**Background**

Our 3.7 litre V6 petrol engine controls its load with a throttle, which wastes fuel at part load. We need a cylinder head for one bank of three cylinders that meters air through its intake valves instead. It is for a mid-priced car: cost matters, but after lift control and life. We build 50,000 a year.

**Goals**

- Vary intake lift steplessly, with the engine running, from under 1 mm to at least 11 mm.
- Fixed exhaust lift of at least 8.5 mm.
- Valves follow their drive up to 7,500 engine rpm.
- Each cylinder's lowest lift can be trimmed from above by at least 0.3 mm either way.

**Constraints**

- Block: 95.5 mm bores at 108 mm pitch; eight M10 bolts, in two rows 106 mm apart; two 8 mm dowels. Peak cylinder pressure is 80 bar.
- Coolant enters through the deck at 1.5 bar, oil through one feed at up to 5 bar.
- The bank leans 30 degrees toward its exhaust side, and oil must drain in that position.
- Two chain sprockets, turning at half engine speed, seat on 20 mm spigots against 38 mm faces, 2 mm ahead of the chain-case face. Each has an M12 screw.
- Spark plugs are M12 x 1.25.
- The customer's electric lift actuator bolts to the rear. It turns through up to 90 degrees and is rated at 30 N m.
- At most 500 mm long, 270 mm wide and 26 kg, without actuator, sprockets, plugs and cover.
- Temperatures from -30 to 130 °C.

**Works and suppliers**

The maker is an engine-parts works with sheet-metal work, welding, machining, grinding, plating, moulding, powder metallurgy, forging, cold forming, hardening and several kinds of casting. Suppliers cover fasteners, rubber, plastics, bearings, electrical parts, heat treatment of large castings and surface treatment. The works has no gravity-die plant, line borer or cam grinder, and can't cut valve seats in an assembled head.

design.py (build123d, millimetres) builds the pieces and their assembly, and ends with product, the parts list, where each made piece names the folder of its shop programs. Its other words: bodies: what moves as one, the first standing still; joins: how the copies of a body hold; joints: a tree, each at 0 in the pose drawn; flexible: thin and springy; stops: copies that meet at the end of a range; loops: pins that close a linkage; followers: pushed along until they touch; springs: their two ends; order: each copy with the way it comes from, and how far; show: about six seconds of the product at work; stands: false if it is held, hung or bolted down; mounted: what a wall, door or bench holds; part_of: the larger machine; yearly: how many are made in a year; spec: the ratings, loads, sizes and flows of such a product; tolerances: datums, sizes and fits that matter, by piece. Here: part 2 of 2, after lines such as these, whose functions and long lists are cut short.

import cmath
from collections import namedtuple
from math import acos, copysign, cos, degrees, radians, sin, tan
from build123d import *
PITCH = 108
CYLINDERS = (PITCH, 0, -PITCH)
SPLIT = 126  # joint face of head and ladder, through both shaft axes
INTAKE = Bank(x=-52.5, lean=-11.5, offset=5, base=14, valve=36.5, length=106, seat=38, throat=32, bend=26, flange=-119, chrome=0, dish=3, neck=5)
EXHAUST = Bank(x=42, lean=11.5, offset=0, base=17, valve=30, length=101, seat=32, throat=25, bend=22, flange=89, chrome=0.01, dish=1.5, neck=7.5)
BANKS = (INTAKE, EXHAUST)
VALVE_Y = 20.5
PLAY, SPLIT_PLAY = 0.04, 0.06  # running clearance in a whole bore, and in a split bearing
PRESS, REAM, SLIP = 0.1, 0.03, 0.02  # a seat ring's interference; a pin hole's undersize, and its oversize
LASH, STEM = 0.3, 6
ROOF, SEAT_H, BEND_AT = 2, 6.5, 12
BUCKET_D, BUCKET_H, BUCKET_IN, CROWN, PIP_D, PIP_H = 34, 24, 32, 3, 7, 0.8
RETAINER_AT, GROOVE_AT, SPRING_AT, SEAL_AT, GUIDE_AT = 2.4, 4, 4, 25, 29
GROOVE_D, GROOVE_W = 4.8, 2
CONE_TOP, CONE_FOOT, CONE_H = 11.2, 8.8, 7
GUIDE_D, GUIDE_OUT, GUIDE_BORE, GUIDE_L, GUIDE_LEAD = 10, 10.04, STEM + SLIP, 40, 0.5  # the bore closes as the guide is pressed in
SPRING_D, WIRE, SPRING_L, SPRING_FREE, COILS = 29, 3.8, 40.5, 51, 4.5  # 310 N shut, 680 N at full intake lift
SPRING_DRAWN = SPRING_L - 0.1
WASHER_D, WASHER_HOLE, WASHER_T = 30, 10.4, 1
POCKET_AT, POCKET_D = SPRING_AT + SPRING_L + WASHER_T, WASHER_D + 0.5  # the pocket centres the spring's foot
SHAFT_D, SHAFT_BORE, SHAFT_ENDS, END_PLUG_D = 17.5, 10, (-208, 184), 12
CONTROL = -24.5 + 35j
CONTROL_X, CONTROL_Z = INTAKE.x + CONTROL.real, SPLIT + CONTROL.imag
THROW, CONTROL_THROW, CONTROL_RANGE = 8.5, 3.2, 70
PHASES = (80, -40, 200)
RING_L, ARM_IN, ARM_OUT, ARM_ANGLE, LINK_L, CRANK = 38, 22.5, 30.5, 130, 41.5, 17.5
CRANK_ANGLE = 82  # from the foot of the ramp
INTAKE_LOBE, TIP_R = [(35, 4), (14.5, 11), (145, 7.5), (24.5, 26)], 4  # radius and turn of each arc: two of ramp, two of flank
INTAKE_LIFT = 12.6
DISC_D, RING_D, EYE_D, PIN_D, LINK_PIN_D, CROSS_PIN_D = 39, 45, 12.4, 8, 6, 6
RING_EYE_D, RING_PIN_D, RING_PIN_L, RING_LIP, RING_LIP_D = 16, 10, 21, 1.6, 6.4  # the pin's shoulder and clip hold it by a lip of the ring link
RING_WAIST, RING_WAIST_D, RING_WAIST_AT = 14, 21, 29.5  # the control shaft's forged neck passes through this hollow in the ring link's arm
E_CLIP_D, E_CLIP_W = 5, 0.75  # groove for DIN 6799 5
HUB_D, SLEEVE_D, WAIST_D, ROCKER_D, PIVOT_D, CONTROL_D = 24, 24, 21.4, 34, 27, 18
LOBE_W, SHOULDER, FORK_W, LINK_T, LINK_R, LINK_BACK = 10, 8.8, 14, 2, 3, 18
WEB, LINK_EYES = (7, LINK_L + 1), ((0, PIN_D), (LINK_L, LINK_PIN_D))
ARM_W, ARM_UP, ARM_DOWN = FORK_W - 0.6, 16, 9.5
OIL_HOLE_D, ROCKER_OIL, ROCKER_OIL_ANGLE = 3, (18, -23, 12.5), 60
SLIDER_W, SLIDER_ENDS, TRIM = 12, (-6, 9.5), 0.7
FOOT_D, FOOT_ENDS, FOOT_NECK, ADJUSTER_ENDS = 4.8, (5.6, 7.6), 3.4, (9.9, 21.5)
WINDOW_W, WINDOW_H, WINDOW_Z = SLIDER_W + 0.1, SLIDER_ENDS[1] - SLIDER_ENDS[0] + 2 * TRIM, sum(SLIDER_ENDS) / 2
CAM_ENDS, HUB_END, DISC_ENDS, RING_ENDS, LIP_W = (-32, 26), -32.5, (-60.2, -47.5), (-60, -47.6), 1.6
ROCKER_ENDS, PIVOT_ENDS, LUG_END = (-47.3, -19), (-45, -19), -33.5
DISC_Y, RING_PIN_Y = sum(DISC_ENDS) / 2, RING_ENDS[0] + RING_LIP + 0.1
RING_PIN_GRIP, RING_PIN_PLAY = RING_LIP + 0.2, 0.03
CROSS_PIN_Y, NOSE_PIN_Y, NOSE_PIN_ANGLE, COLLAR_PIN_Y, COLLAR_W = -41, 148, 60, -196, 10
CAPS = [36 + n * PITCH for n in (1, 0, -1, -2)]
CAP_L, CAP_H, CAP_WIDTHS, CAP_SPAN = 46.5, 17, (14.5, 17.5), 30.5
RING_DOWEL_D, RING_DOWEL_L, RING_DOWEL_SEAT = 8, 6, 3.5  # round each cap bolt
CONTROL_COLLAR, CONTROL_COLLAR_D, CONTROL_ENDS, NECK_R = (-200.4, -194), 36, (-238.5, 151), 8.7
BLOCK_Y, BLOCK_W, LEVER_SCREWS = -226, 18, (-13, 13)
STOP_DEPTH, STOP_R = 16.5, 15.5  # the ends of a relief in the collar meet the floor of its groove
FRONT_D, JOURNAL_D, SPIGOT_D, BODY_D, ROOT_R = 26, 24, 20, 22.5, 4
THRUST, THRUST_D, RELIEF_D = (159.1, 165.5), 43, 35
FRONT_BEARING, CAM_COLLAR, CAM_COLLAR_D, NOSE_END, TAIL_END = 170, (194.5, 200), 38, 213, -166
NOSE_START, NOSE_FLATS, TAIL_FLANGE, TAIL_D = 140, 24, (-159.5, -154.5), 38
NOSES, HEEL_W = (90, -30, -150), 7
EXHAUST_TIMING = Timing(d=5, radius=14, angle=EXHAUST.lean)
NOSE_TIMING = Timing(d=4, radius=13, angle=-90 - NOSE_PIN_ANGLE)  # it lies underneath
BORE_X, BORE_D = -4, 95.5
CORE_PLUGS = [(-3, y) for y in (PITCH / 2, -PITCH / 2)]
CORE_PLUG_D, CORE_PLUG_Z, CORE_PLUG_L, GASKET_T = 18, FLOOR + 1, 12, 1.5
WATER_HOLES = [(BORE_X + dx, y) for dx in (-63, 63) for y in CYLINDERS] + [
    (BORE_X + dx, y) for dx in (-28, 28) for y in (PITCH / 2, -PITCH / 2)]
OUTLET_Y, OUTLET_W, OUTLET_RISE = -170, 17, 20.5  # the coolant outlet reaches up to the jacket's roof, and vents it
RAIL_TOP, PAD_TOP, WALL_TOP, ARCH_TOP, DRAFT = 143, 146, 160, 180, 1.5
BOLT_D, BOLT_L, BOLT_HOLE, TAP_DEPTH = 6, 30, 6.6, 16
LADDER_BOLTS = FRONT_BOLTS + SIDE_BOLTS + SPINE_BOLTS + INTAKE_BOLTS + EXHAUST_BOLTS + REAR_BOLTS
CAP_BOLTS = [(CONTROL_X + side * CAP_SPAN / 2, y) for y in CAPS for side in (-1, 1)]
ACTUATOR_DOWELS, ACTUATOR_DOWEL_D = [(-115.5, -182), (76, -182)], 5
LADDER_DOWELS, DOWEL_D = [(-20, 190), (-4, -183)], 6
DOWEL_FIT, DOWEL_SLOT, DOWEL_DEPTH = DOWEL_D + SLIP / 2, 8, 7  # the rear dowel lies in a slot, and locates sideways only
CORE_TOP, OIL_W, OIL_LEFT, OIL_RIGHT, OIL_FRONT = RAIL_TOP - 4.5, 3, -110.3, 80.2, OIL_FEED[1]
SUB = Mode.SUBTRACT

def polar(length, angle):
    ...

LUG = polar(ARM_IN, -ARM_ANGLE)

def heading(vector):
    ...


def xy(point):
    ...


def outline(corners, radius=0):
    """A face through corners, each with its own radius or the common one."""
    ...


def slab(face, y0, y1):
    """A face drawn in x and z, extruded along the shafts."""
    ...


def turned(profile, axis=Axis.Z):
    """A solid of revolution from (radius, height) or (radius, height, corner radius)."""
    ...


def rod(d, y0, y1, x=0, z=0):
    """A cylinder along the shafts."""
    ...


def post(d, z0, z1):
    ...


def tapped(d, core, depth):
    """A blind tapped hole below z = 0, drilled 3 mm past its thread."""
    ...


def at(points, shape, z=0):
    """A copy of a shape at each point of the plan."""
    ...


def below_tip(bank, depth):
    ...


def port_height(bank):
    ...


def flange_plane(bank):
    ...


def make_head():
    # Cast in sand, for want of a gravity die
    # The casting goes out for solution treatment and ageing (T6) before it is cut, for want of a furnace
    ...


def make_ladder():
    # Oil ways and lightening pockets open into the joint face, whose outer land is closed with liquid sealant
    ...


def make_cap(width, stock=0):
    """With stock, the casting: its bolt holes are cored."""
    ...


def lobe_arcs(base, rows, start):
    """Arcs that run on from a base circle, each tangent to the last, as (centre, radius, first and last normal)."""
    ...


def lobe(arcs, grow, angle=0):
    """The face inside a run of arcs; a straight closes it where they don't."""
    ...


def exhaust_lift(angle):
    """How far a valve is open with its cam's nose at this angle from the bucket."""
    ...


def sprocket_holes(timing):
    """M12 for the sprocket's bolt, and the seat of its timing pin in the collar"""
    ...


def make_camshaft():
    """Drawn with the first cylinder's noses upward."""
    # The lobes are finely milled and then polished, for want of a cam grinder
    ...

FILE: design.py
def control_lands():
    """The ground stretches of the control shaft: (height of the axis, profile)."""
    journal, pivot, collar = (CONTROL_D - SPLIT_PLAY) / 2, (PIVOT_D - PLAY) / 2, CONTROL_COLLAR_D / 2
    rear = [(journal, -206), (journal, CONTROL_COLLAR[0], ROOT_R), (collar, CONTROL_COLLAR[0]), (collar, CONTROL_COLLAR[1]),
            (journal, CONTROL_COLLAR[1], ROOT_R), (journal, CAPS[3] + 12)]
    return ([(0, rear)] + [(0, [(journal, y - 13), (journal, y + 12 if y < CAPS[0] else CONTROL_ENDS[1])]) for y in CAPS[:3]]
            + [(CONTROL_THROW, [(pivot, y + PIVOT_ENDS[0]), (pivot, y + PIVOT_ENDS[1])]) for y in CYLINDERS])

def control_forging():
    """The control shaft: ahead of its rear bearing it is lofted through rows of (y, radius, height of the axis)."""
    journal, pivot, up = (CONTROL_D - SPLIT_PLAY) / 2, (PIVOT_D - PLAY) / 2, CONTROL_THROW
    rows = [(CAPS[3] + 12.5, NECK_R, 0)]
    for y, cap in zip(reversed(CYLINDERS), reversed(CAPS[:3])):
        rows += [(y - 47, NECK_R, 0), (y + PIVOT_ENDS[0], pivot, up), (y + PIVOT_ENDS[1], pivot, up), (y - 18.3, 13, up)]
        rows += [(y + 9, 13, up)] if y >= 0 else [(y - 7, 13, up), (y - 4, 10.3, 1.5), (y + 14, 10.3, 1.5)]
        rows += [(y + 19, NECK_R, 0), (cap - 13.5, NECK_R, 0), (cap - 13, journal, 0)]
        rows += [(cap + 12, journal, 0), (cap + 12.5, NECK_R, 0)] if cap < CAPS[0] else [(CONTROL_ENDS[1], journal, 0)]
    with BuildPart() as shaft:
        for y, radius, z in rows:
            with BuildSketch(Plane.XZ.offset(-y)):
                with Locations((0, z)):
                    Circle(radius)
        loft(ruled=True)
        add([rod(3, y - 15, y + 8, 0, up + 11.85) for y in CYLINDERS[:2]] + [rod(3, -PITCH - 3, -PITCH + 13, 0, 10.65)])  # the trimmed flash
        add(turned([(0, CONTROL_ENDS[1]), (journal, CONTROL_ENDS[1]), (0, CONTROL_ENDS[1] + 3)], Axis.Y))
        add(turned([(0, CONTROL_ENDS[0] - 1), (5, CONTROL_ENDS[0] + 0.5), (5.6, -233), (9.5, -220), (9.5, -207)] + control_lands()[0][1]
                   + [(NECK_R, rows[0][0]), (0, rows[0][0])], Axis.Y))
        with BuildSketch(Plane.YZ):  # the block that takes the actuator's lever
            with Locations((BLOCK_Y, 0)):
                RectangleRounded(BLOCK_W, 24, 4)
        extrude(amount=21, taper=5, both=True)
    return shaft.part


def stop_relief():
    """The arc that the relief in the control shaft's collar follows: radius, first angle and sweep."""
    rim, path = CONTROL_COLLAR_D / 2, STOP_R + ROOT_R
    half = CONTROL_RANGE / 2 + degrees(acos(STOP_DEPTH / rim) - acos((rim ** 2 + path ** 2 - ROOT_R ** 2) / (2 * rim * path)))
    return path, CONTROL_RANGE / 2 - 90 - half, 2 * half


def make_control_shaft():
    """Drawn at low lift, with the eccentrics upward."""
    with BuildPart() as shaft:
        add(control_forging())
        with BuildSketch(Plane.XZ.offset(-CONTROL_COLLAR[1])):
            with BuildLine(mode=Mode.PRIVATE) as path:
                CenterArc((0, 0), *stop_relief())
            SlotArc(path.wire(), 2 * ROOT_R)
        extrude(amount=CONTROL_COLLAR[1] - CONTROL_COLLAR[0], mode=SUB)
        add([Plane((x, BLOCK_Y - BLOCK_W / 2, 0), z_dir=(0, -1, 0)) * tapped(6, 5, 10) for x in LEVER_SCREWS], mode=SUB)
    return shaft.part

def shaft_profile(lead=0.25):
    r, (rear, front) = (SHAFT_D - PLAY) / 2, SHAFT_ENDS
    return [(r - lead, rear), (r, rear + 2 * lead), (r, front - 2 * lead), (r - lead, front)]


def make_drive_shaft():
    """Its bore takes oil from the front bearing to the three eccentrics."""
    rear, plug = SHAFT_ENDS[0], (END_PLUG_D - REAM) / 2
    with BuildPart() as shaft:
        add(turned(shaft_profile() + [(SHAFT_BORE / 2, SHAFT_ENDS[1]), (SHAFT_BORE / 2, rear + 5.6), (plug, rear + 5), (plug, rear)], Axis.Y))
        add([across(0, y, angle) * cross_hole(0) for y, angle in cross_pins()] + [across(0, y, angle) * oil_hole(0) for y, angle in shaft_oil_holes()], mode=SUB)
    return shaft.part


def cross_pins():
    return [(y + CROSS_PIN_Y, phase) for y, phase in zip(CYLINDERS, PHASES)] + [(NOSE_PIN_Y, NOSE_PIN_ANGLE), (COLLAR_PIN_Y, 80)]


def shaft_oil_holes():
    """Two inlets, so that one always faces the bearing's groove, and an outlet on the unloaded side of each eccentric"""
    return [(OIL_FRONT, NOSE_PIN_ANGLE + side) for side in (0, 180)] + [(y + DISC_Y, phase + 180) for y, phase in zip(CYLINDERS, PHASES)]


def across(point, y, angle):
    """A place about the drive shaft, turned so that x points along the angle."""
    return Location((point.real, y, point.imag), (0, -angle, 0))


def cross_hole(y):
    return Solid.make_cylinder((CROSS_PIN_D - REAM) / 2, 40, Plane((-20, y, 0), z_dir=(1, 0, 0)))


def oil_hole(y, angle=0):
    """From the axis outward."""
    return across(0, y, angle) * Solid.make_cylinder(OIL_HOLE_D / 2, 20, Plane.YZ)


def nose_profile(stock=0):
    """Thrust flange, front journal, and the collar and spigot that take the sprocket."""
    journal, collar, spigot = (FRONT_D - SPLIT_PLAY) / 2 + stock, CAM_COLLAR_D / 2, SPIGOT_D / 2 + stock
    front, seat = THRUST[1] + stock, CAM_COLLAR[1] + stock
    return [(21, THRUST[0], 0.4), (21, front), (journal, front, 0.5), (journal, CAM_COLLAR[0] - stock, 0.5), (collar, CAM_COLLAR[0] - stock),
            (collar, seat, 0.4), (spigot, seat, 0.6), (spigot, NOSE_END)]


def make_nose():
    with BuildPart() as nose:
        add(turned([(0, THRUST[0])] + nose_profile() + [(0, NOSE_END)], Axis.Y))
        with BuildSketch(Plane.XZ.offset(-THRUST[0])):
            RegularPolygon(NOSE_FLATS / 2, 6, major_radius=False, rotation=30)
        extrude(amount=THRUST[0] - NOSE_START)
        add([rod(SHAFT_D, NOSE_START, SHAFT_ENDS[1]), cross_hole(NOSE_PIN_Y), oil_hole(OIL_FRONT), oil_hole(OIL_FRONT, 180)] + sprocket_holes(NOSE_TIMING), mode=SUB)
    return nose.part


def collar_blank(stock=0):
    return turned([(SHAFT_D / 2 - stock, -COLLAR_W / 2), (HUB_D / 2, -COLLAR_W / 2), (HUB_D / 2, COLLAR_W / 2), (SHAFT_D / 2 - stock, COLLAR_W / 2)], Axis.Y)


def make_collar():
    with BuildPart() as collar:
        add(collar_blank())
        add(cross_hole(0), mode=SUB)
    return collar.part


def eccentric_blank(stock=0):
    """Hub, disc, and a lip that keeps the ring link on."""
    with BuildPart() as eccentric:
        add(rod(DISC_D - PLAY + 2 * stock, *DISC_ENDS, THROW))
        chamfer(eccentric.edges().sort_by(Axis.Y)[-1], 0.4 + stock)
        add(rod(DISC_D + 3, DISC_ENDS[0] - LIP_W, DISC_ENDS[0], THROW))
        with BuildSketch(Plane.XZ.offset(-HUB_END)):
            with Locations((1.5, 0)):
                Circle(HUB_D / 2)
            with Locations((21.5, 0)):
                Rectangle(20, HUB_D, mode=SUB)
        extrude(amount=HUB_END - DISC_ENDS[1])
        add(rod(SHAFT_D - 2 * stock, -70, 0), mode=SUB)
    return eccentric.part


def make_eccentric():
    with BuildPart() as eccentric:
        add(eccentric_blank())
        add([cross_hole(CROSS_PIN_Y), oil_hole(DISC_Y, 180)], mode=SUB)
    return eccentric.part


def ring_pin_seat(stock=0):
    """The bore of the ring link's eye, with the lip that stops the pin"""
    r, lip = RING_PIN_D / 2 - stock, RING_ENDS[0] + RING_LIP
    return turned([(0, -100), (RING_LIP_D / 2, -100), (RING_LIP_D / 2, lip), (r, lip), (r, 0), (0, 0)], Axis.Y).moved(Pos(RING_L, 0))


def make_ring_link(stock=0):
    with BuildPart() as link:
        with BuildSketch(Plane.XZ.offset(-RING_ENDS[1])) as plan:
            Circle(RING_D / 2)
            SlotCenterPoint((RING_L / 2, 0), (RING_L, 0), RING_EYE_D)
            fillet(plan.vertices().filter_by_position(Axis.X, 15, 25), 12)
            Circle(DISC_D / 2 - stock, mode=SUB)
            with Locations(*[(RING_WAIST_AT, side * (RING_WAIST + RING_WAIST_D) / 2) for side in (1, -1)]):
                Circle(RING_WAIST_D / 2, mode=SUB)
        extrude(amount=RING_ENDS[1] - RING_ENDS[0])
        add(ring_pin_seat(stock), mode=SUB)
    return link.part


def rocker_lug():
    with BuildSketch() as lug:
        Circle(ROCKER_D / 2 - 0.5)
        with Locations(xy(LUG)):
            Circle(RING_EYE_D / 2 + 0.3)
        make_hull()
    return lug.sketch


def rocker_casting(stock=0):
    """The output arm points along x."""
    back = ROCKER_OIL[2]
    arm = outline([(9, back), (ARM_OUT - 7.7, back, 0.8), (ARM_OUT - 7, ARM_UP, 0.5), (ARM_OUT + 7.5, ARM_UP, 0.5), (ARM_OUT + 10.5, 3, 15),
                   (ARM_OUT + 8.5, -ARM_DOWN, 5), (9, -ARM_DOWN)])
    with BuildPart() as rocker:
        add(rod(ROCKER_D, *ROCKER_ENDS))
        fillet(rocker.edges().sort_by(Axis.Y)[-1], 1)
        add([slab(rocker_lug(), ROCKER_ENDS[0], LUG_END), slab(arm, -VALVE_Y - ARM_W / 2, -VALVE_Y + ARM_W / 2)])
        add(rod(PIVOT_D - 2 * stock, -60, 0), mode=SUB)
    return rocker.part


def make_rocker():
    down = -polar(1, ROCKER_OIL_ANGLE)
    with BuildPart() as rocker:
        add(rocker_casting())
        add(rod(RING_PIN_D, ROCKER_ENDS[0], LUG_END, *xy(LUG)), mode=SUB)
        with BuildSketch(Plane.XZ):  # the window that guides the pin's block
            with Locations((ARM_OUT, WINDOW_Z)):
                RectangleRounded(WINDOW_W, WINDOW_H, 3)
        extrude(amount=40, mode=SUB)
        add(at([(ARM_OUT, -VALVE_Y)], post(6, 0, ARM_UP)), mode=SUB)
        with Locations(Plane(ROCKER_OIL, z_dir=(down.real, 0, down.imag))):  # catches oil for the pivot
            add(post(OIL_HOLE_D, -2, 15), mode=SUB)
    return rocker.part


def make_slider(stock=0):
    """The block that carries the link's upper pin, with a T-slot for the adjuster's foot"""
    (low, high), (floor, lips), neck, foot = SLIDER_ENDS, FOOT_ENDS, FOOT_NECK / 2 + 0.05, FOOT_D / 2 + 0.2
    half = [(SLIDER_W / 2, low, 3.2), (SLIDER_W / 2, high, 3.2), (neck, high), (neck, lips + PLAY), (foot, lips + PLAY, 0.2), (foot, floor, 0.2)]
    with BuildPart() as block:
        add(slab(outline(half + [(-x, *rest) for x, *rest in reversed(half)]), -ARM_W / 2, ARM_W / 2))
        add(rod(LINK_PIN_D + SLIP - 2 * stock, -ARM_W, ARM_W), mode=SUB)
    return block.part


def make_adjuster():
    """An M6 screw that raises and lowers the block; a flange nut locks it."""
    (floor, lips), (start, top) = FOOT_ENDS, ADJUSTER_ENDS
    with BuildPart() as screw:
        add(turned([(0, floor), (FOOT_D / 2, floor), (FOOT_D / 2, lips), (FOOT_NECK / 2, lips), (FOOT_NECK / 2, start), (FOOT_D / 2, start),
                    (3, start + 0.6), (3, top), (0, top)]))
        add(hexagon(2.5, top - 3, top), mode=SUB)
    return screw.part


def intake_arcs():
    """Base circle, ramp, flank and tip; the link's pin lies along the second axis."""
    rise = lobe_arcs(INTAKE.base, INTAKE_LOBE + [(TIP_R, 0)], 90 - CRANK_ANGLE)
    tip, _, normal, _ = rise.pop()
    back = heading(tip) + degrees(acos((INTAKE.base - TIP_R) / abs(tip)))
    return [(0j, INTAKE.base, back - 360, 90 - CRANK_ANGLE), *rise, (tip, TIP_R, normal, back)]


def cam_casting(stock=0):
    sleeve, waist = (SLEEVE_D - SPLIT_PLAY + stock) / 2, WAIST_D / 2
    scallop = turned([(0, 2), (4, 2, 3.9), (4.3, -20), (0, -20)]).rotate(Axis.Y, 90)
    with BuildPart() as cam:
        add(turned([(0, CAM_ENDS[0]), (waist, CAM_ENDS[0]), (waist, -10.6), (13.5, -10.6), (13.5, -SHOULDER), (sleeve, -SHOULDER),
                    (sleeve, SHOULDER), (13.5, SHOULDER), (13.5, CAM_ENDS[1]), (0, CAM_ENDS[1])], Axis.Y))
        add(at([(0, VALVE_Y), (0, -VALVE_Y)], slab(lobe(intake_arcs(), stock), -LOBE_W / 2, LOBE_W / 2)))
        add(rod(EYE_D, -VALVE_Y - ARM_W / 2, -VALVE_Y + ARM_W / 2, 0, CRANK))
        add(at([(-2.5, VALVE_Y + side * (LOBE_W / 2 + 1.5)) for side in (1, -1)], scallop, 19), mode=SUB)
        add(rod(SHAFT_D - 2 * stock, *CAM_ENDS), mode=SUB)
    return cam.part


def make_output_cam():
    # The lobes are milled, hardened and then polished, for want of a cam grinder
    with BuildPart() as cam:
        add(cam_casting())
        add([rod(PIN_D - REAM, -30, -11, 0, CRANK), oil_hole(0, 90)], mode=SUB)  # the hole oils the bore
    return cam.part


def link_cheek():
    """One side of the output link, from bend to bend: the cam's pin is the origin, the rocker's lies along x."""
    eye, bend = EYE_D / 2, LINK_R + LINK_T - LINK_BACK
    return [(WEB[0], bend + 3, 3), (-eye, -eye - 2, 6), (-eye, eye, 6), (3.5, eye, 6), (8.5, -2.2, 10), (20, -2.2, 10),
            (LINK_L - 6, eye, 8), (LINK_L + eye, eye, 6), (LINK_L + eye, -5, 6), (WEB[1], bend + 3.5, 1.5)]


def make_output_link():
    width = FORK_W + 2 * LINK_T
    with BuildPart() as link:
        with BuildSketch(Plane.YZ.offset(-20)):
            with Locations((0, -LINK_BACK)):
                RectangleRounded(width, 60, LINK_R + LINK_T, align=(Align.CENTER, Align.MIN))
            with Locations((0, LINK_T - LINK_BACK)):
                RectangleRounded(FORK_W, 60, LINK_R, align=(Align.CENTER, Align.MIN), mode=SUB)
        extrude(amount=80)
        add(slab(outline([(WEB[0], -20)] + link_cheek() + [(WEB[1], -20)]), -width, width), mode=Mode.INTERSECT)
        add([rod(d + PLAY, -width, width, x) for x, d in LINK_EYES], mode=SUB)
    return link.part


def valve_profile(bank, stock=0):
    """Dished face, rim, 45 degree seat, neck, stem, keeper groove and tip."""
    head, stem, groove, lift = bank.valve / 2, (STEM - PLAY) / 2 - bank.chrome + stock, GROOVE_D / 2 + stock, stock / 4
    below, above, tip = bank.length - GROOVE_AT - GROOVE_W, bank.length - GROOVE_AT, bank.length + lift
    return [(0, bank.dish), (head - 6, 0), (head, 0, 0.4), (head, 1.5 + lift), (head - 2.7, 4.2 + lift), (stem, bank.neck + lift, 8), (stem, below),
            (groove, below), (groove, above), (stem, above), (stem, tip, 0.4), (0, tip)]


def make_valve(bank):
    return turned(valve_profile(bank))


def seat_profile(bank):
    # Ground before it is pressed in, since the shop can't cut a seat in the assembled head
    outer, throat, lip = (bank.seat + PRESS) / 2, bank.throat / 2, bank.valve / 2 + 1.5 - ROOF
    return [(outer, 0), (outer, SEAT_H - 0.5), (outer - 0.3, SEAT_H), (throat, SEAT_H), (throat, lip - throat), (lip, 0)]


def make_seat(bank):
    return turned(seat_profile(bank))


def make_guide():
    # Turned in iron, being too slender to sinter
    bore, outer = GUIDE_BORE / 2, GUIDE_OUT / 2
    return turned([(bore, 0), (outer, 0), (outer, -GUIDE_L + 1), (outer - 0.4, -GUIDE_L), (bore + GUIDE_LEAD, -GUIDE_L), (bore, -GUIDE_L + GUIDE_LEAD)])


def make_seal():
    """Drawn free: it grips the stem by 3 % and the guide by 5 %."""
    lip, grip, deep = 0.97 * STEM / 2, 0.95 * GUIDE_OUT / 2, SEAL_AT - GUIDE_AT
    return turned([(lip, 0), (4.5, 0), (4.5, deep + 1), (6.5, deep + 1), (6.5, deep - 6), (grip, deep - 6), (grip, deep),
                   (3.6, deep), (3.6, -1.5), (lip, -1)])


def make_bucket():
    """Drawn in the middle grade: the pip is ground to crowns of 2.7 to 3.3 in steps of 0.02, and the grade picked for a valve sets its lash."""
    outer = (BUCKET_D - PLAY) / 2
    return turned([(0, CROWN), (outer, CROWN, 0.4), (outer, CROWN - BUCKET_H, 0.4), (BUCKET_IN / 2, CROWN - BUCKET_H),
                   (BUCKET_IN / 2, PIP_H, 1), (PIP_D / 2 + 1, PIP_H), (PIP_D / 2, 0), (0, 0)])


def retainer_profile():
    rim, outer, spigot = RETAINER_AT - SPRING_AT, SPRING_D / 2 - 0.7, SPRING_D / 2 - WIRE - 0.2
    return [(CONE_TOP / 2, 0), (outer, 0, 0.5), (outer, rim, 0.5), (spigot, rim, 0.3), (spigot - 0.3, -3, 0.5), (7.2, -3.6), (6.2, -CONE_H - 1, 0.5),
            (CONE_FOOT / 2, -CONE_H - 1), (CONE_FOOT / 2, -CONE_H)]


def make_retainer():
    return turned(retainer_profile())


def make_keeper():
    stem, bead, top = (STEM - PLAY) / 2, GROOVE_D / 2 + 0.05, RETAINER_AT - GROOVE_AT
    with BuildPart() as keeper:
        add(turned([(stem, 0), (CONE_TOP / 2, 0), (CONE_FOOT / 2, -CONE_H), (stem, -CONE_H), (stem, top - GROOVE_W + 0.2),
                    (bead, top - GROOVE_W + 0.2), (bead, top), (stem, top)]))
        split(bisect_by=Plane.YZ.offset(0.4))
    return keeper.part


def make_ring(outer, inner, height):
    return turned([(inner / 2, 0), (outer / 2, 0), (outer / 2, height), (inner / 2, height)])


def hexagon(flats, z0, z1):
    with BuildPart() as prism:
        with BuildSketch(Plane.XY.offset(z0)):
            RegularPolygon(flats / 2, 6, major_radius=False)
        extrude(amount=z1 - z0)
    return prism.part


def make_bolt():
    with BuildPart() as bolt:
        add(hexagon(10, 0, 6.5))
        add(turned([(0, 0), (6, 0), (6, 5.4), (4.7, 6.5), (4.1, 6.5), (3.9, 6.1), (0, 6.1)]), mode=Mode.INTERSECT)
        add(turned([(0, -BOLT_L), (2.4, -BOLT_L), (3, 0.6 - BOLT_L), (3, 0), (6.5, 0), (6.5, 1), (4.5, 2), (0, 2)]))
    return bolt.part


def make_core_plug():
    with BuildPart() as plug:
        add(turned([(0, -CORE_PLUG_L), (CORE_PLUG_D / 2, -CORE_PLUG_L), (CORE_PLUG_D / 2, 0), (11.5, 0), (11.5, 4, 0.5), (0, 4)]))
        add(hexagon(8, -4, 4), mode=SUB)
    return plug.part


def make_pin(d, length):
    c = d / 10
    return turned([(0, 0), (d / 2 - c, 0), (d / 2, c), (d / 2, length - c), (d / 2 - c, length), (0, length)])


def clipped_end(start):
    """The groove for an E-clip, and the end of the pin beyond it."""
    r, groove = LINK_PIN_D / 2, E_CLIP_D / 2
    return [(r, start), (groove, start), (groove, start + E_CLIP_W), (r, start + E_CLIP_W), (r, start + 1.8, 0.4), (0, start + 1.8)]


def make_clevis_pin():
    """Its head bears on one cheek of the link, its clip on the other."""
    grip = FORK_W / 2 + LINK_T + 0.1
    return turned([(0, -grip - 1.2), (5, -grip - 1.2, 0.4), (5, -grip), (LINK_PIN_D / 2, -grip)] + clipped_end(grip))


def ring_pin_profile(stock=0):
    """The body joins ring link and rocker; the tail passes the link's lip and takes an E-clip."""
    r, lead = (RING_PIN_D - RING_PIN_PLAY) / 2, 0.5
    return [(0, -RING_PIN_L), (r - lead, -RING_PIN_L), (r + stock, lead + stock - RING_PIN_L), (r + stock, -lead - stock), (r - lead, 0),
            (LINK_PIN_D / 2, 0, 0.3)] + clipped_end(RING_PIN_GRIP)


def make_ring_pin():
    return turned(ring_pin_profile())


def make_clip(outer, inner, height, gap):
    """An open ring, with its gap toward x."""
    with BuildPart() as clip:
        add(make_ring(outer, inner, height))
        Box(outer, gap, 3 * height, align=(Align.MIN, Align.CENTER, Align.CENTER), mode=SUB)
    return clip.part


def make_cup_plug():
    r = END_PLUG_D / 2
    return turned([(0, 4), (r, 4, 1), (r, 0), (r - 0.8, 0), (r - 0.8, 3.2, 0.3), (0, 3.2)])


def make_nut():
    with BuildPart() as nut:
        add(hexagon(10, 0, 6))
        add(turned([(3, 0), (6, 0), (6, 5.4), (5, 6), (3, 6)]), mode=Mode.INTERSECT)
        add(turned([(3, 0), (7, 0), (7, 1.1), (4.8, 2), (3, 2)]))
    return nut.part


def meet(p, r, q, s):
    """The pin that lies r from p and s from q."""
    d = abs(q - p)
    return p + polar(r, heading(q - p) - degrees(acos((r * r + d * d - s * s) / (2 * r * d))))


Linkage = namedtuple("Linkage", "y disc pivot lug arm crank")


def linkage(y, phase):
    """One cylinder's pins at low lift."""
    disc, pivot = polar(THROW, phase), CONTROL + CONTROL_THROW * 1j
    lug = meet(pivot, ARM_IN, disc, RING_L)
    arm = pivot + polar(ARM_OUT, heading(lug - pivot) + ARM_ANGLE)
    return Linkage(y, disc, pivot, lug, arm, meet(0, CRANK, arm, LINK_L))


LINKS = [linkage(y, phase) for y, phase in zip(CYLINDERS, PHASES)]
DRIVE = Pos(INTAKE.x, 0, SPLIT)
CAMSHAFT = Location((EXHAUST.x, 0, SPLIT), (0, EXHAUST.lean, 0))
FORWARD, BACKWARD = Rot(X=-90), Rot(X=90)


def open_by(bank):
    return [exhaust_lift(angle + 90) * (bank is EXHAUST) for angle in NOSES for _ in range(2)]


def stems(depth, *banks):
    return [place for bank in banks or BANKS for place in below_tip(bank, depth)]


def on_valves(depth, *banks):
    return [place * Pos(Z=-lift) for bank in banks or BANKS for place, lift in zip(below_tip(bank, depth), open_by(bank))]


def on_arm(link, y=0, z=0):
    return DRIVE * across(link.arm, link.y - VALVE_Y, heading(link.arm - link.pivot)) * Pos(0, y, z)


def timing_pin(timing):
    return across(polar(timing.radius, timing.angle), CAM_COLLAR[0], 0) * FORWARD


if __name__ == "__main__":
    bolt, guide, seal, nut, core_plug = make_bolt(), make_guide(), make_seal(), make_nut(), make_core_plug()
    spring, spring_seat = make_ring(SPRING_D, SPRING_D - 2 * WIRE, SPRING_DRAWN), make_ring(WASHER_D, WASHER_HOLE, WASHER_T)
    bucket, retainer, keeper, slider, adjuster = make_bucket(), make_retainer(), make_keeper(), make_slider(), make_adjuster()
    eccentric, ring, rocker, cam, fork = make_eccentric(), make_ring_link(), make_rocker(), make_output_cam(), make_output_link()
    end_cap, middle_cap = [make_cap(width) for width in CAP_WIDTHS]
    intake_valve, exhaust_valve = [make_valve(bank) for bank in BANKS]
    intake_seat, exhaust_seat = [make_seat(bank) for bank in BANKS]
    lug_pin, link_pin, cross_pin = make_ring_pin(), make_pin(PIN_D, 20), make_pin(CROSS_PIN_D, 22)
    dowel, small_dowel, clevis_pin = make_pin(DOWEL_D, 14), make_pin(ACTUATOR_DOWEL_D, 12), make_clevis_pin()
    gasket, ring_dowel = make_ring(24, CORE_PLUG_D + 0.2, GASKET_T), make_ring(RING_DOWEL_D, 6.5, RING_DOWEL_L)
    e_clip = make_clip(11, E_CLIP_D, 0.7, 4.1)
    assembly = Compound(children=[
        Location() * make_head(),  # Head-1
        Location() * make_ladder(),  # Ladder-1
        *[Pos(CONTROL_X, y, CONTROL_Z) * end_cap for y in CAPS[::3]],  # End cap

        *[Pos(CONTROL_X, y, CONTROL_Z) * middle_cap for y in CAPS[1:3]],  # Middle cap
        *[Pos(x, y, PAD_TOP) * bolt for x, y in LADDER_BOLTS],  # Flange bolt
        *[Pos(x, y, CONTROL_Z + CAP_H) * bolt for x, y in CAP_BOLTS],  # Flange bolt
        *[Pos(x, y, CONTROL_Z - RING_DOWEL_L / 2) * ring_dowel for x, y in CAP_BOLTS],  # Ring dowel
        *[Pos(x, y, CORE_PLUG_Z) * gasket for x, y in CORE_PLUGS],  # Sealing ring
        *[Pos(x, y, CORE_PLUG_Z + GASKET_T) * core_plug for x, y in CORE_PLUGS],  # Screw plug
        *[Pos(x, y, SPLIT - 8) * dowel for x, y in LADDER_DOWELS],  # Ladder dowel
        *[Pos(x, y, RAIL_TOP - 7) * small_dowel for x, y in ACTUATOR_DOWELS],  # Small dowel
        CAMSHAFT * timing_pin(EXHAUST_TIMING) * small_dowel,  # Small dowel-3
        DRIVE * across(0, 0, NOSE_PIN_ANGLE) * timing_pin(NOSE_TIMING) * make_pin(NOSE_TIMING.d, 10),  # Nose dowel-1
        CAMSHAFT * make_camshaft(),  # Exhaust camshaft-1
        Pos(CONTROL_X, 0, CONTROL_Z) * make_control_shaft(),  # Control shaft-1
        DRIVE * make_drive_shaft(),  # Drive shaft-1
        DRIVE * Pos(Y=SHAFT_ENDS[0] + 0.5) * FORWARD * make_cup_plug(),  # Cup plug-1
        DRIVE * across(0, 0, NOSE_PIN_ANGLE) * make_nose(),  # Drive nose-1
        DRIVE * across(0, *cross_pins()[4]) * make_collar(),  # Rear collar-1
        *[DRIVE * across(0, y, angle) * Rot(Y=90) * Pos(Z=-11) * cross_pin for y, angle in cross_pins()],  # Cross pin
        *[DRIVE * across(0, k.y, heading(k.disc)) * eccentric for k in LINKS],  # Eccentric
        *[DRIVE * across(k.disc, k.y, heading(k.lug - k.disc)) * ring for k in LINKS],  # Ring link
        *[DRIVE * across(k.pivot, k.y, heading(k.arm - k.pivot)) * rocker for k in LINKS],  # Rocker
        *[DRIVE * across(k.crank, k.y - VALVE_Y, heading(k.arm - k.crank)) * fork for k in LINKS],  # Output link
        *[DRIVE * across(0, k.y, heading(k.crank) - 90) * cam for k in LINKS],  # Output cam
        *[DRIVE * across(k.lug, k.y + RING_PIN_Y, 0) * BACKWARD * lug_pin for k in LINKS],  # Ring pin
        *[DRIVE * across(k.crank, k.y - VALVE_Y - 10, 0) * FORWARD * link_pin for k in LINKS],  # Cam pin
        *[on_arm(k) * FORWARD * clevis_pin for k in LINKS],  # Link pin
        *[on_arm(k, FORK_W / 2 + LINK_T + 0.1) * Rot(Y=90) * FORWARD * e_clip for k in LINKS],  # E-clip
        *[DRIVE * across(k.lug, k.y + RING_PIN_Y - RING_PIN_GRIP, 90) * BACKWARD * e_clip for k in LINKS],  # E-clip
        *[on_arm(k) * slider for k in LINKS],  # Pin block
        *[on_arm(k) * adjuster for k in LINKS],  # Adjuster screw
        *[on_arm(k, z=ARM_UP) * nut for k in LINKS],  # Lock nut
        *[place * intake_valve for place in on_valves(INTAKE.length, INTAKE)],  # Intake valve
        *[place * exhaust_valve for place in on_valves(EXHAUST.length, EXHAUST)],  # Exhaust valve
        *[place * intake_seat for place in stems(INTAKE.length - ROOF, INTAKE)],  # Intake seat
        *[place * exhaust_seat for place in stems(EXHAUST.length - ROOF, EXHAUST)],  # Exhaust seat
        *[place * guide for place in stems(GUIDE_AT)],  # Valve guide
        *[place * seal for place in stems(SEAL_AT)],  # Stem seal
        *[place * spring_seat for place in stems(POCKET_AT)],  # Spring seat
        *[place * Pos(Z=-lift / 2) * spring for place, lift in zip(stems(SPRING_AT + (SPRING_L + SPRING_DRAWN) / 2), open_by(INTAKE) + open_by(EXHAUST))],  # Valve spring
        *[place * retainer for place in on_valves(RETAINER_AT)],  # Retainer
        *[place * Rot(Z=angle) * keeper for angle in (0, 180) for place in on_valves(RETAINER_AT)],  # Keeper
        *[place * bucket for place in on_valves(0)],  # Bucket
    ])


def named(piece, *numbers):
    return [f"{piece}-{n}" for n in numbers]


def world(point, y):
    return [INTAKE.x + point.real, y, SPLIT + point.imag]


def made(material, finish, folder):
    return {"folder": folder, "material": material, "finish": finish}


def thread(d, pitch, start, end, male=True, axis=(0, 0)):
    return {"male": male, "d": d, "pitch": pitch, "from": [*axis, start], "to": [*axis, end]}


def spot(place, x=0, z=0):
    return list((place * Pos(x, 0, z)).position)


def up_stem(bank, length=1):
    return [length * sin(radians(bank.lean)), 0, length * cos(radians(bank.lean))]


ALONG, ABOVE, BELOW, BEHIND, AHEAD = [0, 1, 0], [0, 0, 1], [0, 0, -1], [0, -1, 0], [0, 1, 0]
CHROME_MOLY, CASE_STEEL, SINTERED = "alloy steel 42CrMo4", "case-hardening steel 16MnCr5", "sintered steel"
BRIGHT, DARK, BROWN, STRAW = "steel", "#4a3d38 steel", "#6e5d51 steel", "#a88d6c steel"

bodies = {
    "head": ["Head-1", "Ladder-1"],
    "drive": ["Drive shaft-1", "Drive nose-1", "Rear collar-1", "Cup plug-1", "Nose dowel-1"] + named("Eccentric", 1, 2, 3) + named("Cross pin", *range(1, 6)),
    "control": ["Control shaft-1"],
    "exhaust": ["Exhaust camshaft-1", "Small dowel-3"]}
joints = [
    {"name": "drive", "type": "hinge", "on": "head", "moves": "drive", "at": world(0, 0), "axis": ALONG, "after": {"control": CONTROL_RANGE}},
    {"name": "control", "type": "hinge", "on": "head", "moves": "control", "at": world(CONTROL, 0), "axis": ALONG, "range": [0, CONTROL_RANGE]},
    {"name": "exhaust", "type": "hinge", "on": "head", "moves": "exhaust", "at": [EXHAUST.x, 0, SPLIT], "axis": ALONG}]
joins = [[f"Ladder dowel-{n}", "Head-1", "press"] for n in (1, 2)] + [[f"Small dowel-{n}", "Ladder-1", "press"] for n in (1, 2)]
joins += [["Small dowel-3", "Exhaust camshaft-1", "press"]] + [[f"Cross pin-{n}", "Drive shaft-1", "press"] for n in range(1, 6)]
joins += [["Nose dowel-1", "Drive nose-1", "press"], ["Cup plug-1", "Drive shaft-1", "press"]]
joins += [[f"Ring dowel-{n}", "Ladder-1", "press"] for n in range(1, 9)]
loops, followers, springs = [], [], []
stops = [{"joint": "control", "at": angle, "between": ["Control shaft-1", "Ladder-1"]} for angle in (0, CONTROL_RANGE)]
for n, k in enumerate(LINKS, 1):
    bodies |= {f"ring {n}": [f"Ring link-{n}", f"Ring pin-{n}", f"E-clip-{n + 3}"], f"link {n}": [f"Output link-{n}"], f"cam {n}": [f"Output cam-{n}", f"Cam pin-{n}"],
               f"rocker {n}": [f"{piece}-{n}" for piece in ("Rocker", "Link pin", "E-clip", "Pin block", "Adjuster screw", "Lock nut")]}
    joins += [[f"E-clip-{n + 3}", f"Ring pin-{n}", "snap"], [f"E-clip-{n}", f"Link pin-{n}", "snap"], [f"Cam pin-{n}", f"Output cam-{n}", "press"]]
    for body, on, point, y in (("ring", "drive", k.disc, sum(RING_ENDS) / 2), ("rocker", "control", k.pivot, sum(PIVOT_ENDS) / 2),
                               ("cam", "head", 0, 0), ("link", f"cam {n}", k.crank, -VALVE_Y)):
        joints.append({"name": f"{body} {n}", "type": "hinge", "on": on, "moves": f"{body} {n}", "at": world(point, k.y + y), "axis": ALONG})
    loops += [{"between": [f"ring {n}", f"rocker {n}"], "at": world(k.lug, k.y + sum(RING_ENDS) / 2), "axis": ALONG},
              {"between": [f"link {n}", f"rocker {n}"], "at": world(k.arm, k.y - VALVE_Y), "axis": ALONG}]
valve_steps = []
for first, side, bank, lift in ((1, "Intake", INTAKE, INTAKE_LIFT), (7, "Exhaust", EXHAUST, exhaust_lift(0))):
    for i, (tip, drawn) in enumerate(zip(below_tip(bank, 0), open_by(bank))):
        n, valve = first + i, f"{side} valve-{i + 1}"
        body, cam = f"valve {n}", f"Output cam-{i // 2 + 1}" if bank is INTAKE else "Exhaust camshaft-1"
        bodies[body] = [valve, f"Retainer-{n}", f"Bucket-{n}"] + named("Keeper", n, n + 12)
        joints.append({"name": body, "type": "slide", "on": "head", "moves": body, "at": spot(tip), "axis": up_stem(bank, -1), "range": [-drawn, lift - drawn]})
        followers.append({"joint": body, "between": [f"Bucket-{n}", cam], "toward": -1})
        stops.append({"joint": body, "at": -drawn, "between": [valve, f"{side} seat-{i + 1}"]})
        springs.append({"copy": f"Valve spring-{n}", "from": ["head", spot(tip, z=-SPRING_AT - SPRING_L)], "to": [body, spot(tip, z=-SPRING_AT - drawn)]})
        joins += [[f"Bucket-{n}", valve, "rests"]]
        joins += [[f"{side} seat-{i + 1}", "Head-1", "press"], [f"Valve guide-{n}", "Head-1", "press"], [f"Stem seal-{n}", f"Valve guide-{n}", "press"]]
    row, up = range(first, first + 6), up_stem(bank)
    valve_steps += [{"put": named(piece, *row), "from": up, "travel": 110} for piece in ("Valve guide", "Spring seat", "Stem seal")]
    valve_steps += [{"put": named(f"{side} {piece}", *range(1, 7)), "from": up_stem(bank, -1), "travel": 120} for piece in ("seat", "valve")]
    valve_steps += [{"put": named(piece, *row), "from": up, "travel": 80} for piece in ("Valve spring", "Retainer")]
    for half, out in ((0, 1), (12, -1)):  # the keepers go in while the springs are compressed
        off = [out * up[2], 0, -out * up[0]]
        valve_steps.append({"put": named("Keeper", *[n + half for n in row]), "path": [off, up_stem(bank, 50)],
                            "aside": {f"Retainer-{n}": up_stem(bank, -9) for n in row}})
    valve_steps.append({"put": named("Bucket", *row), "from": up, "travel": 60})


def put(copies, way=ABOVE, travel=40):
    return {"put": copies, "from": way, "travel": travel}


def way(vector):
    return [vector.real, 0, vector.imag]


def pinned(n):
    return put([f"Cross pin-{n}"], way(polar(1, cross_pins()[n - 1][1])))


drive_steps = [put(["Drive shaft-1"]), put(["Cup plug-1"], BEHIND), put(["Drive nose-1"], AHEAD, 50), pinned(4), put(["Nose dowel-1"], AHEAD)]
control_steps, pin_steps = [put(["Control shaft-1"])], []
for n, k in enumerate(LINKS, 1):
    cam_steps = [put([f"Output cam-{n}"]), put([f"Output link-{n}"], way(polar(1, heading(k.arm - k.crank) - 20)), 50), put([f"Cam pin-{n}"], BEHIND, 30)]
    drive_steps += [{"group": f"cam {n}", "steps": cam_steps}, put([f"@cam {n}"], BEHIND, 360),
                    put([f"Ring link-{n}"], BEHIND, 290), put([f"Eccentric-{n}"], BEHIND, 300), pinned(n)]
    up = way(polar(1, heading(k.arm - k.pivot) + 90))
    control_steps[1:1] = [put([f"Rocker-{n}"], AHEAD, 330), put([f"Adjuster screw-{n}"], up, 20), put([f"Pin block-{n}"], AHEAD, 15), put([f"Lock nut-{n}"], up, 15)]
    tail_first = [[0, LUG_END - RING_PIN_Y + 0.2, 0], [1.4, 0, -1.1], [0, RING_PIN_GRIP + 1.8, 0], [6, 0, -50]]  # the thin tail enters the lug off centre
    pin_steps += [{"put": [f"Ring pin-{n}"], "path": tail_first}, put([f"E-clip-{n + 3}"], BELOW, 50),
                  {"put": [f"Link pin-{n}"], "path": [[0, -21, 0], [10, 0, 40]]}, put([f"E-clip-{n}"], up, 30)]
drive_steps += [put(["Rear collar-1"], BEHIND), pinned(5)]
# The linkage is pinned and clipped on the ladder, while that is still open from below.
ladder_steps = [put(["Ladder-1"]), put(named("Small dowel", 1, 2) + named("Ring dowel", *range(1, 9))), put(["@drive"], BELOW, 80),
                {"put": ["@control"], "path": [[0, 0, 5], [-25, 0, 65]]}, put(named("End cap", 1, 2) + named("Middle cap", 1, 2)),
                put(named("Flange bolt", *range(20, 28))), *pin_steps]

product = {
    "name": "V6 engine cylinder head with variable intake lift",
    "yearly": 50000,
    "part_of": "V6 petrol engine",
    "stands": False,
    "mounted": ["Head-1"],
    "pieces": {
        "Head": made("aluminium A356", "aluminium", "head"),
        "Ladder": made("aluminium A380", "aluminium", "ladder"),
        "End cap": made("aluminium A380", "aluminium", "end_cap"),
        "Middle cap": made("aluminium A380", "aluminium", "middle_cap"),
        "Exhaust camshaft": made("cast iron", DARK, "exhaust_camshaft"),
        "Control shaft": made(CHROME_MOLY, BROWN, "control_shaft"),
        "Drive shaft": made("hardened shaft steel", DARK, "drive_shaft"),
        "Drive nose": made(CASE_STEEL, BROWN, "drive_nose"),
        "Rear collar": made(SINTERED, STRAW, "rear_collar"),
        "Eccentric": made(CHROME_MOLY, DARK, "eccentric"),
        "Ring link": made(SINTERED, STRAW, "ring_link"),
        "Rocker": made(CHROME_MOLY, DARK, "rocker") | {"threads": [thread(6, 1, ARM_UP, SLIDER_ENDS[1] + TRIM, False, (ARM_OUT, -VALVE_Y))]},
        "Ring pin": made(CASE_STEEL, BRIGHT, "ring_pin"),
        "Pin block": made(SINTERED, DARK, "pin_block"),
        "Adjuster screw": made(CHROME_MOLY, DARK, "adjuster_screw") | {"threads": [thread(6, 1, *ADJUSTER_ENDS)]},
        "Output cam": made(CHROME_MOLY, DARK, "output_cam"),
        "Output link": made(CASE_STEEL, BROWN, "output_link"),
        "Intake valve": made(CHROME_MOLY, BRIGHT, "intake_valve"),
        "Exhaust valve": made("stainless steel 316", BRIGHT, "exhaust_valve"),
        "Intake seat": made(SINTERED, BRIGHT, "intake_seat"),
        "Exhaust seat": made(SINTERED, BRIGHT, "exhaust_seat"),
        "Valve guide": made("cast iron", BRIGHT, "valve_guide"),
        "Spring seat": made("steel DC01", BRIGHT, "spring_seat"),
        "Valve spring": made("spring steel", BRIGHT, "valve_spring"),
        "Retainer": made(CASE_STEEL, BRIGHT, "retainer"),
        "Keeper": made(CHROME_MOLY, BRIGHT, "keeper"),
        "Bucket": made(CASE_STEEL, DARK, "bucket"),
        "Stem seal": {"bought": "valve stem seal 6 x 10 x 10, FKM", "material": "rubber FKM", "finish": "brown rubber"},
        "Flange bolt": {"bought": "hexagon flange bolt M6x30, class 10.9", "material": "steel", "finish": "zinc steel",
                        "threads": [thread(BOLT_D, 1, -12, -BOLT_L)]},
        "Screw plug": {"bought": "DIN 908 hexagon socket screw plug M18x1.5", "material": "steel", "finish": "zinc steel",
                       "threads": [thread(CORE_PLUG_D, 1.5, 0, -CORE_PLUG_L)]},
        "Sealing ring": {"bought": "DIN 7603 A sealing ring 18x24x1.5", "material": "aluminium", "finish": "aluminium"},
        "Cup plug": {"bought": "DIN 443 cup plug 12", "material": "steel", "finish": "zinc steel"},
        "Ring dowel": {"bought": "ground dowel sleeve 8x6.5x6", "material": "steel", "finish": BRIGHT},
        "Ladder dowel": {"bought": "ISO2338 6x14"},
        "Small dowel": {"bought": "ISO2338 5x12"},
        "Nose dowel": {"bought": "ISO2338 4x10"},
        "Cross pin": {"bought": "ISO 8734 hardened dowel pin 6x22", "material": "hardened steel", "finish": BRIGHT},
        "Cam pin": {"bought": "ISO 8734 hardened dowel pin 8x20", "material": "hardened steel", "finish": BRIGHT},
        "Link pin": {"bought": "hardened and ground clevis pin 6 h6 x 20, grooved", "material": "hardened steel", "finish": BRIGHT},
        "E-clip": {"bought": "DIN6799 5", "flexible": True},
        "Lock nut": {"bought": "ISO 4161 hexagon flange nut M6", "material": "steel", "finish": BRIGHT, "threads": [thread(6, 1, 0, 6, False)]}},
    "bodies": bodies, "joins": joins, "joints": joints, "loops": loops, "followers": followers, "springs": springs, "stops": stops,
    "order": [
        put(["Head-1"]), put(named("Sealing ring", 1, 2), travel=70), put(named("Screw plug", 1, 2), travel=70), put(named("Ladder dowel", 1, 2)), *valve_steps,
        {"group": "exhaust", "steps": [put(["Exhaust camshaft-1"]), put(["Small dowel-3"], AHEAD)]}, put(["@exhaust"], travel=60),
        {"group": "drive", "steps": drive_steps}, {"group": "control", "steps": control_steps}, {"group": "ladder", "steps": ladder_steps},
        put(["@ladder"], travel=80), put(named("Flange bolt", *range(1, 20)), travel=60)],
    "show": [{"move": {"drive": 360, "exhaust": 360, "control": 0}, "seconds": 1.5, "steady": True},
             {"move": {"drive": 720, "exhaust": 720, "control": CONTROL_RANGE}, "seconds": 1.5, "steady": True},
             {"move": {"drive": 1440, "exhaust": 1440, "control": CONTROL_RANGE}, "seconds": 3, "steady": True}],
    "tolerances": {"Head": {"features": [{"at": [x, y, SPLIT - 4], "position": 0.05} for x, y in LADDER_DOWELS]},
                   "Ladder": {"features": [{"at": [*LADDER_DOWELS[0], SPLIT + 4], "position": 0.05},
                                           {"at": [LADDER_DOWELS[1][0] + DOWEL_FIT / 2, LADDER_DOWELS[1][1], SPLIT + 4], "place": 0.03}]}},
    "spec": {
        "size": [235, 455, None], "grams": 23000, "use": "vehicle", "celsius": [-30, 130], "rpm": 3750,
        "loads": [{"joint": "drive", "newton_metres": 35}, {"joint": "exhaust", "newton_metres": 20}, {"joint": "control", "newton_metres": 24}],
        "work": [{"drive": "exhaust", "by": "motor", "out": "valve 7", "travel": exhaust_lift(0), "newtons": 595},
                 {"drive": "control", "by": "motor", "out": "valve 5", "travel": 4, "newtons": 450, "rated": 30000}],
        "flows": [{"of": gas, "bar": 1, "in": spot(Pos(Y=PITCH) * flange_plane(bank).location, z=-3), "out": [BORE_X, PITCH, 4], "bore": 24,
                   "open": {f"valve {n}": 9.5 for n in pair}, "shut": {f"valve {n}": 0 for n in pair}}
                  for gas, bank, pair in (("air", INTAKE, (1, 2)), ("exhaust gas", EXHAUST, (7, 8)))]
                 + [{"of": "coolant", "bar": 1.5, "in": [*WATER_HOLES[0], 2], "out": [INTAKE.flange + 3, OUTLET_Y, port_height(INTAKE)], "bore": 10}]},
}
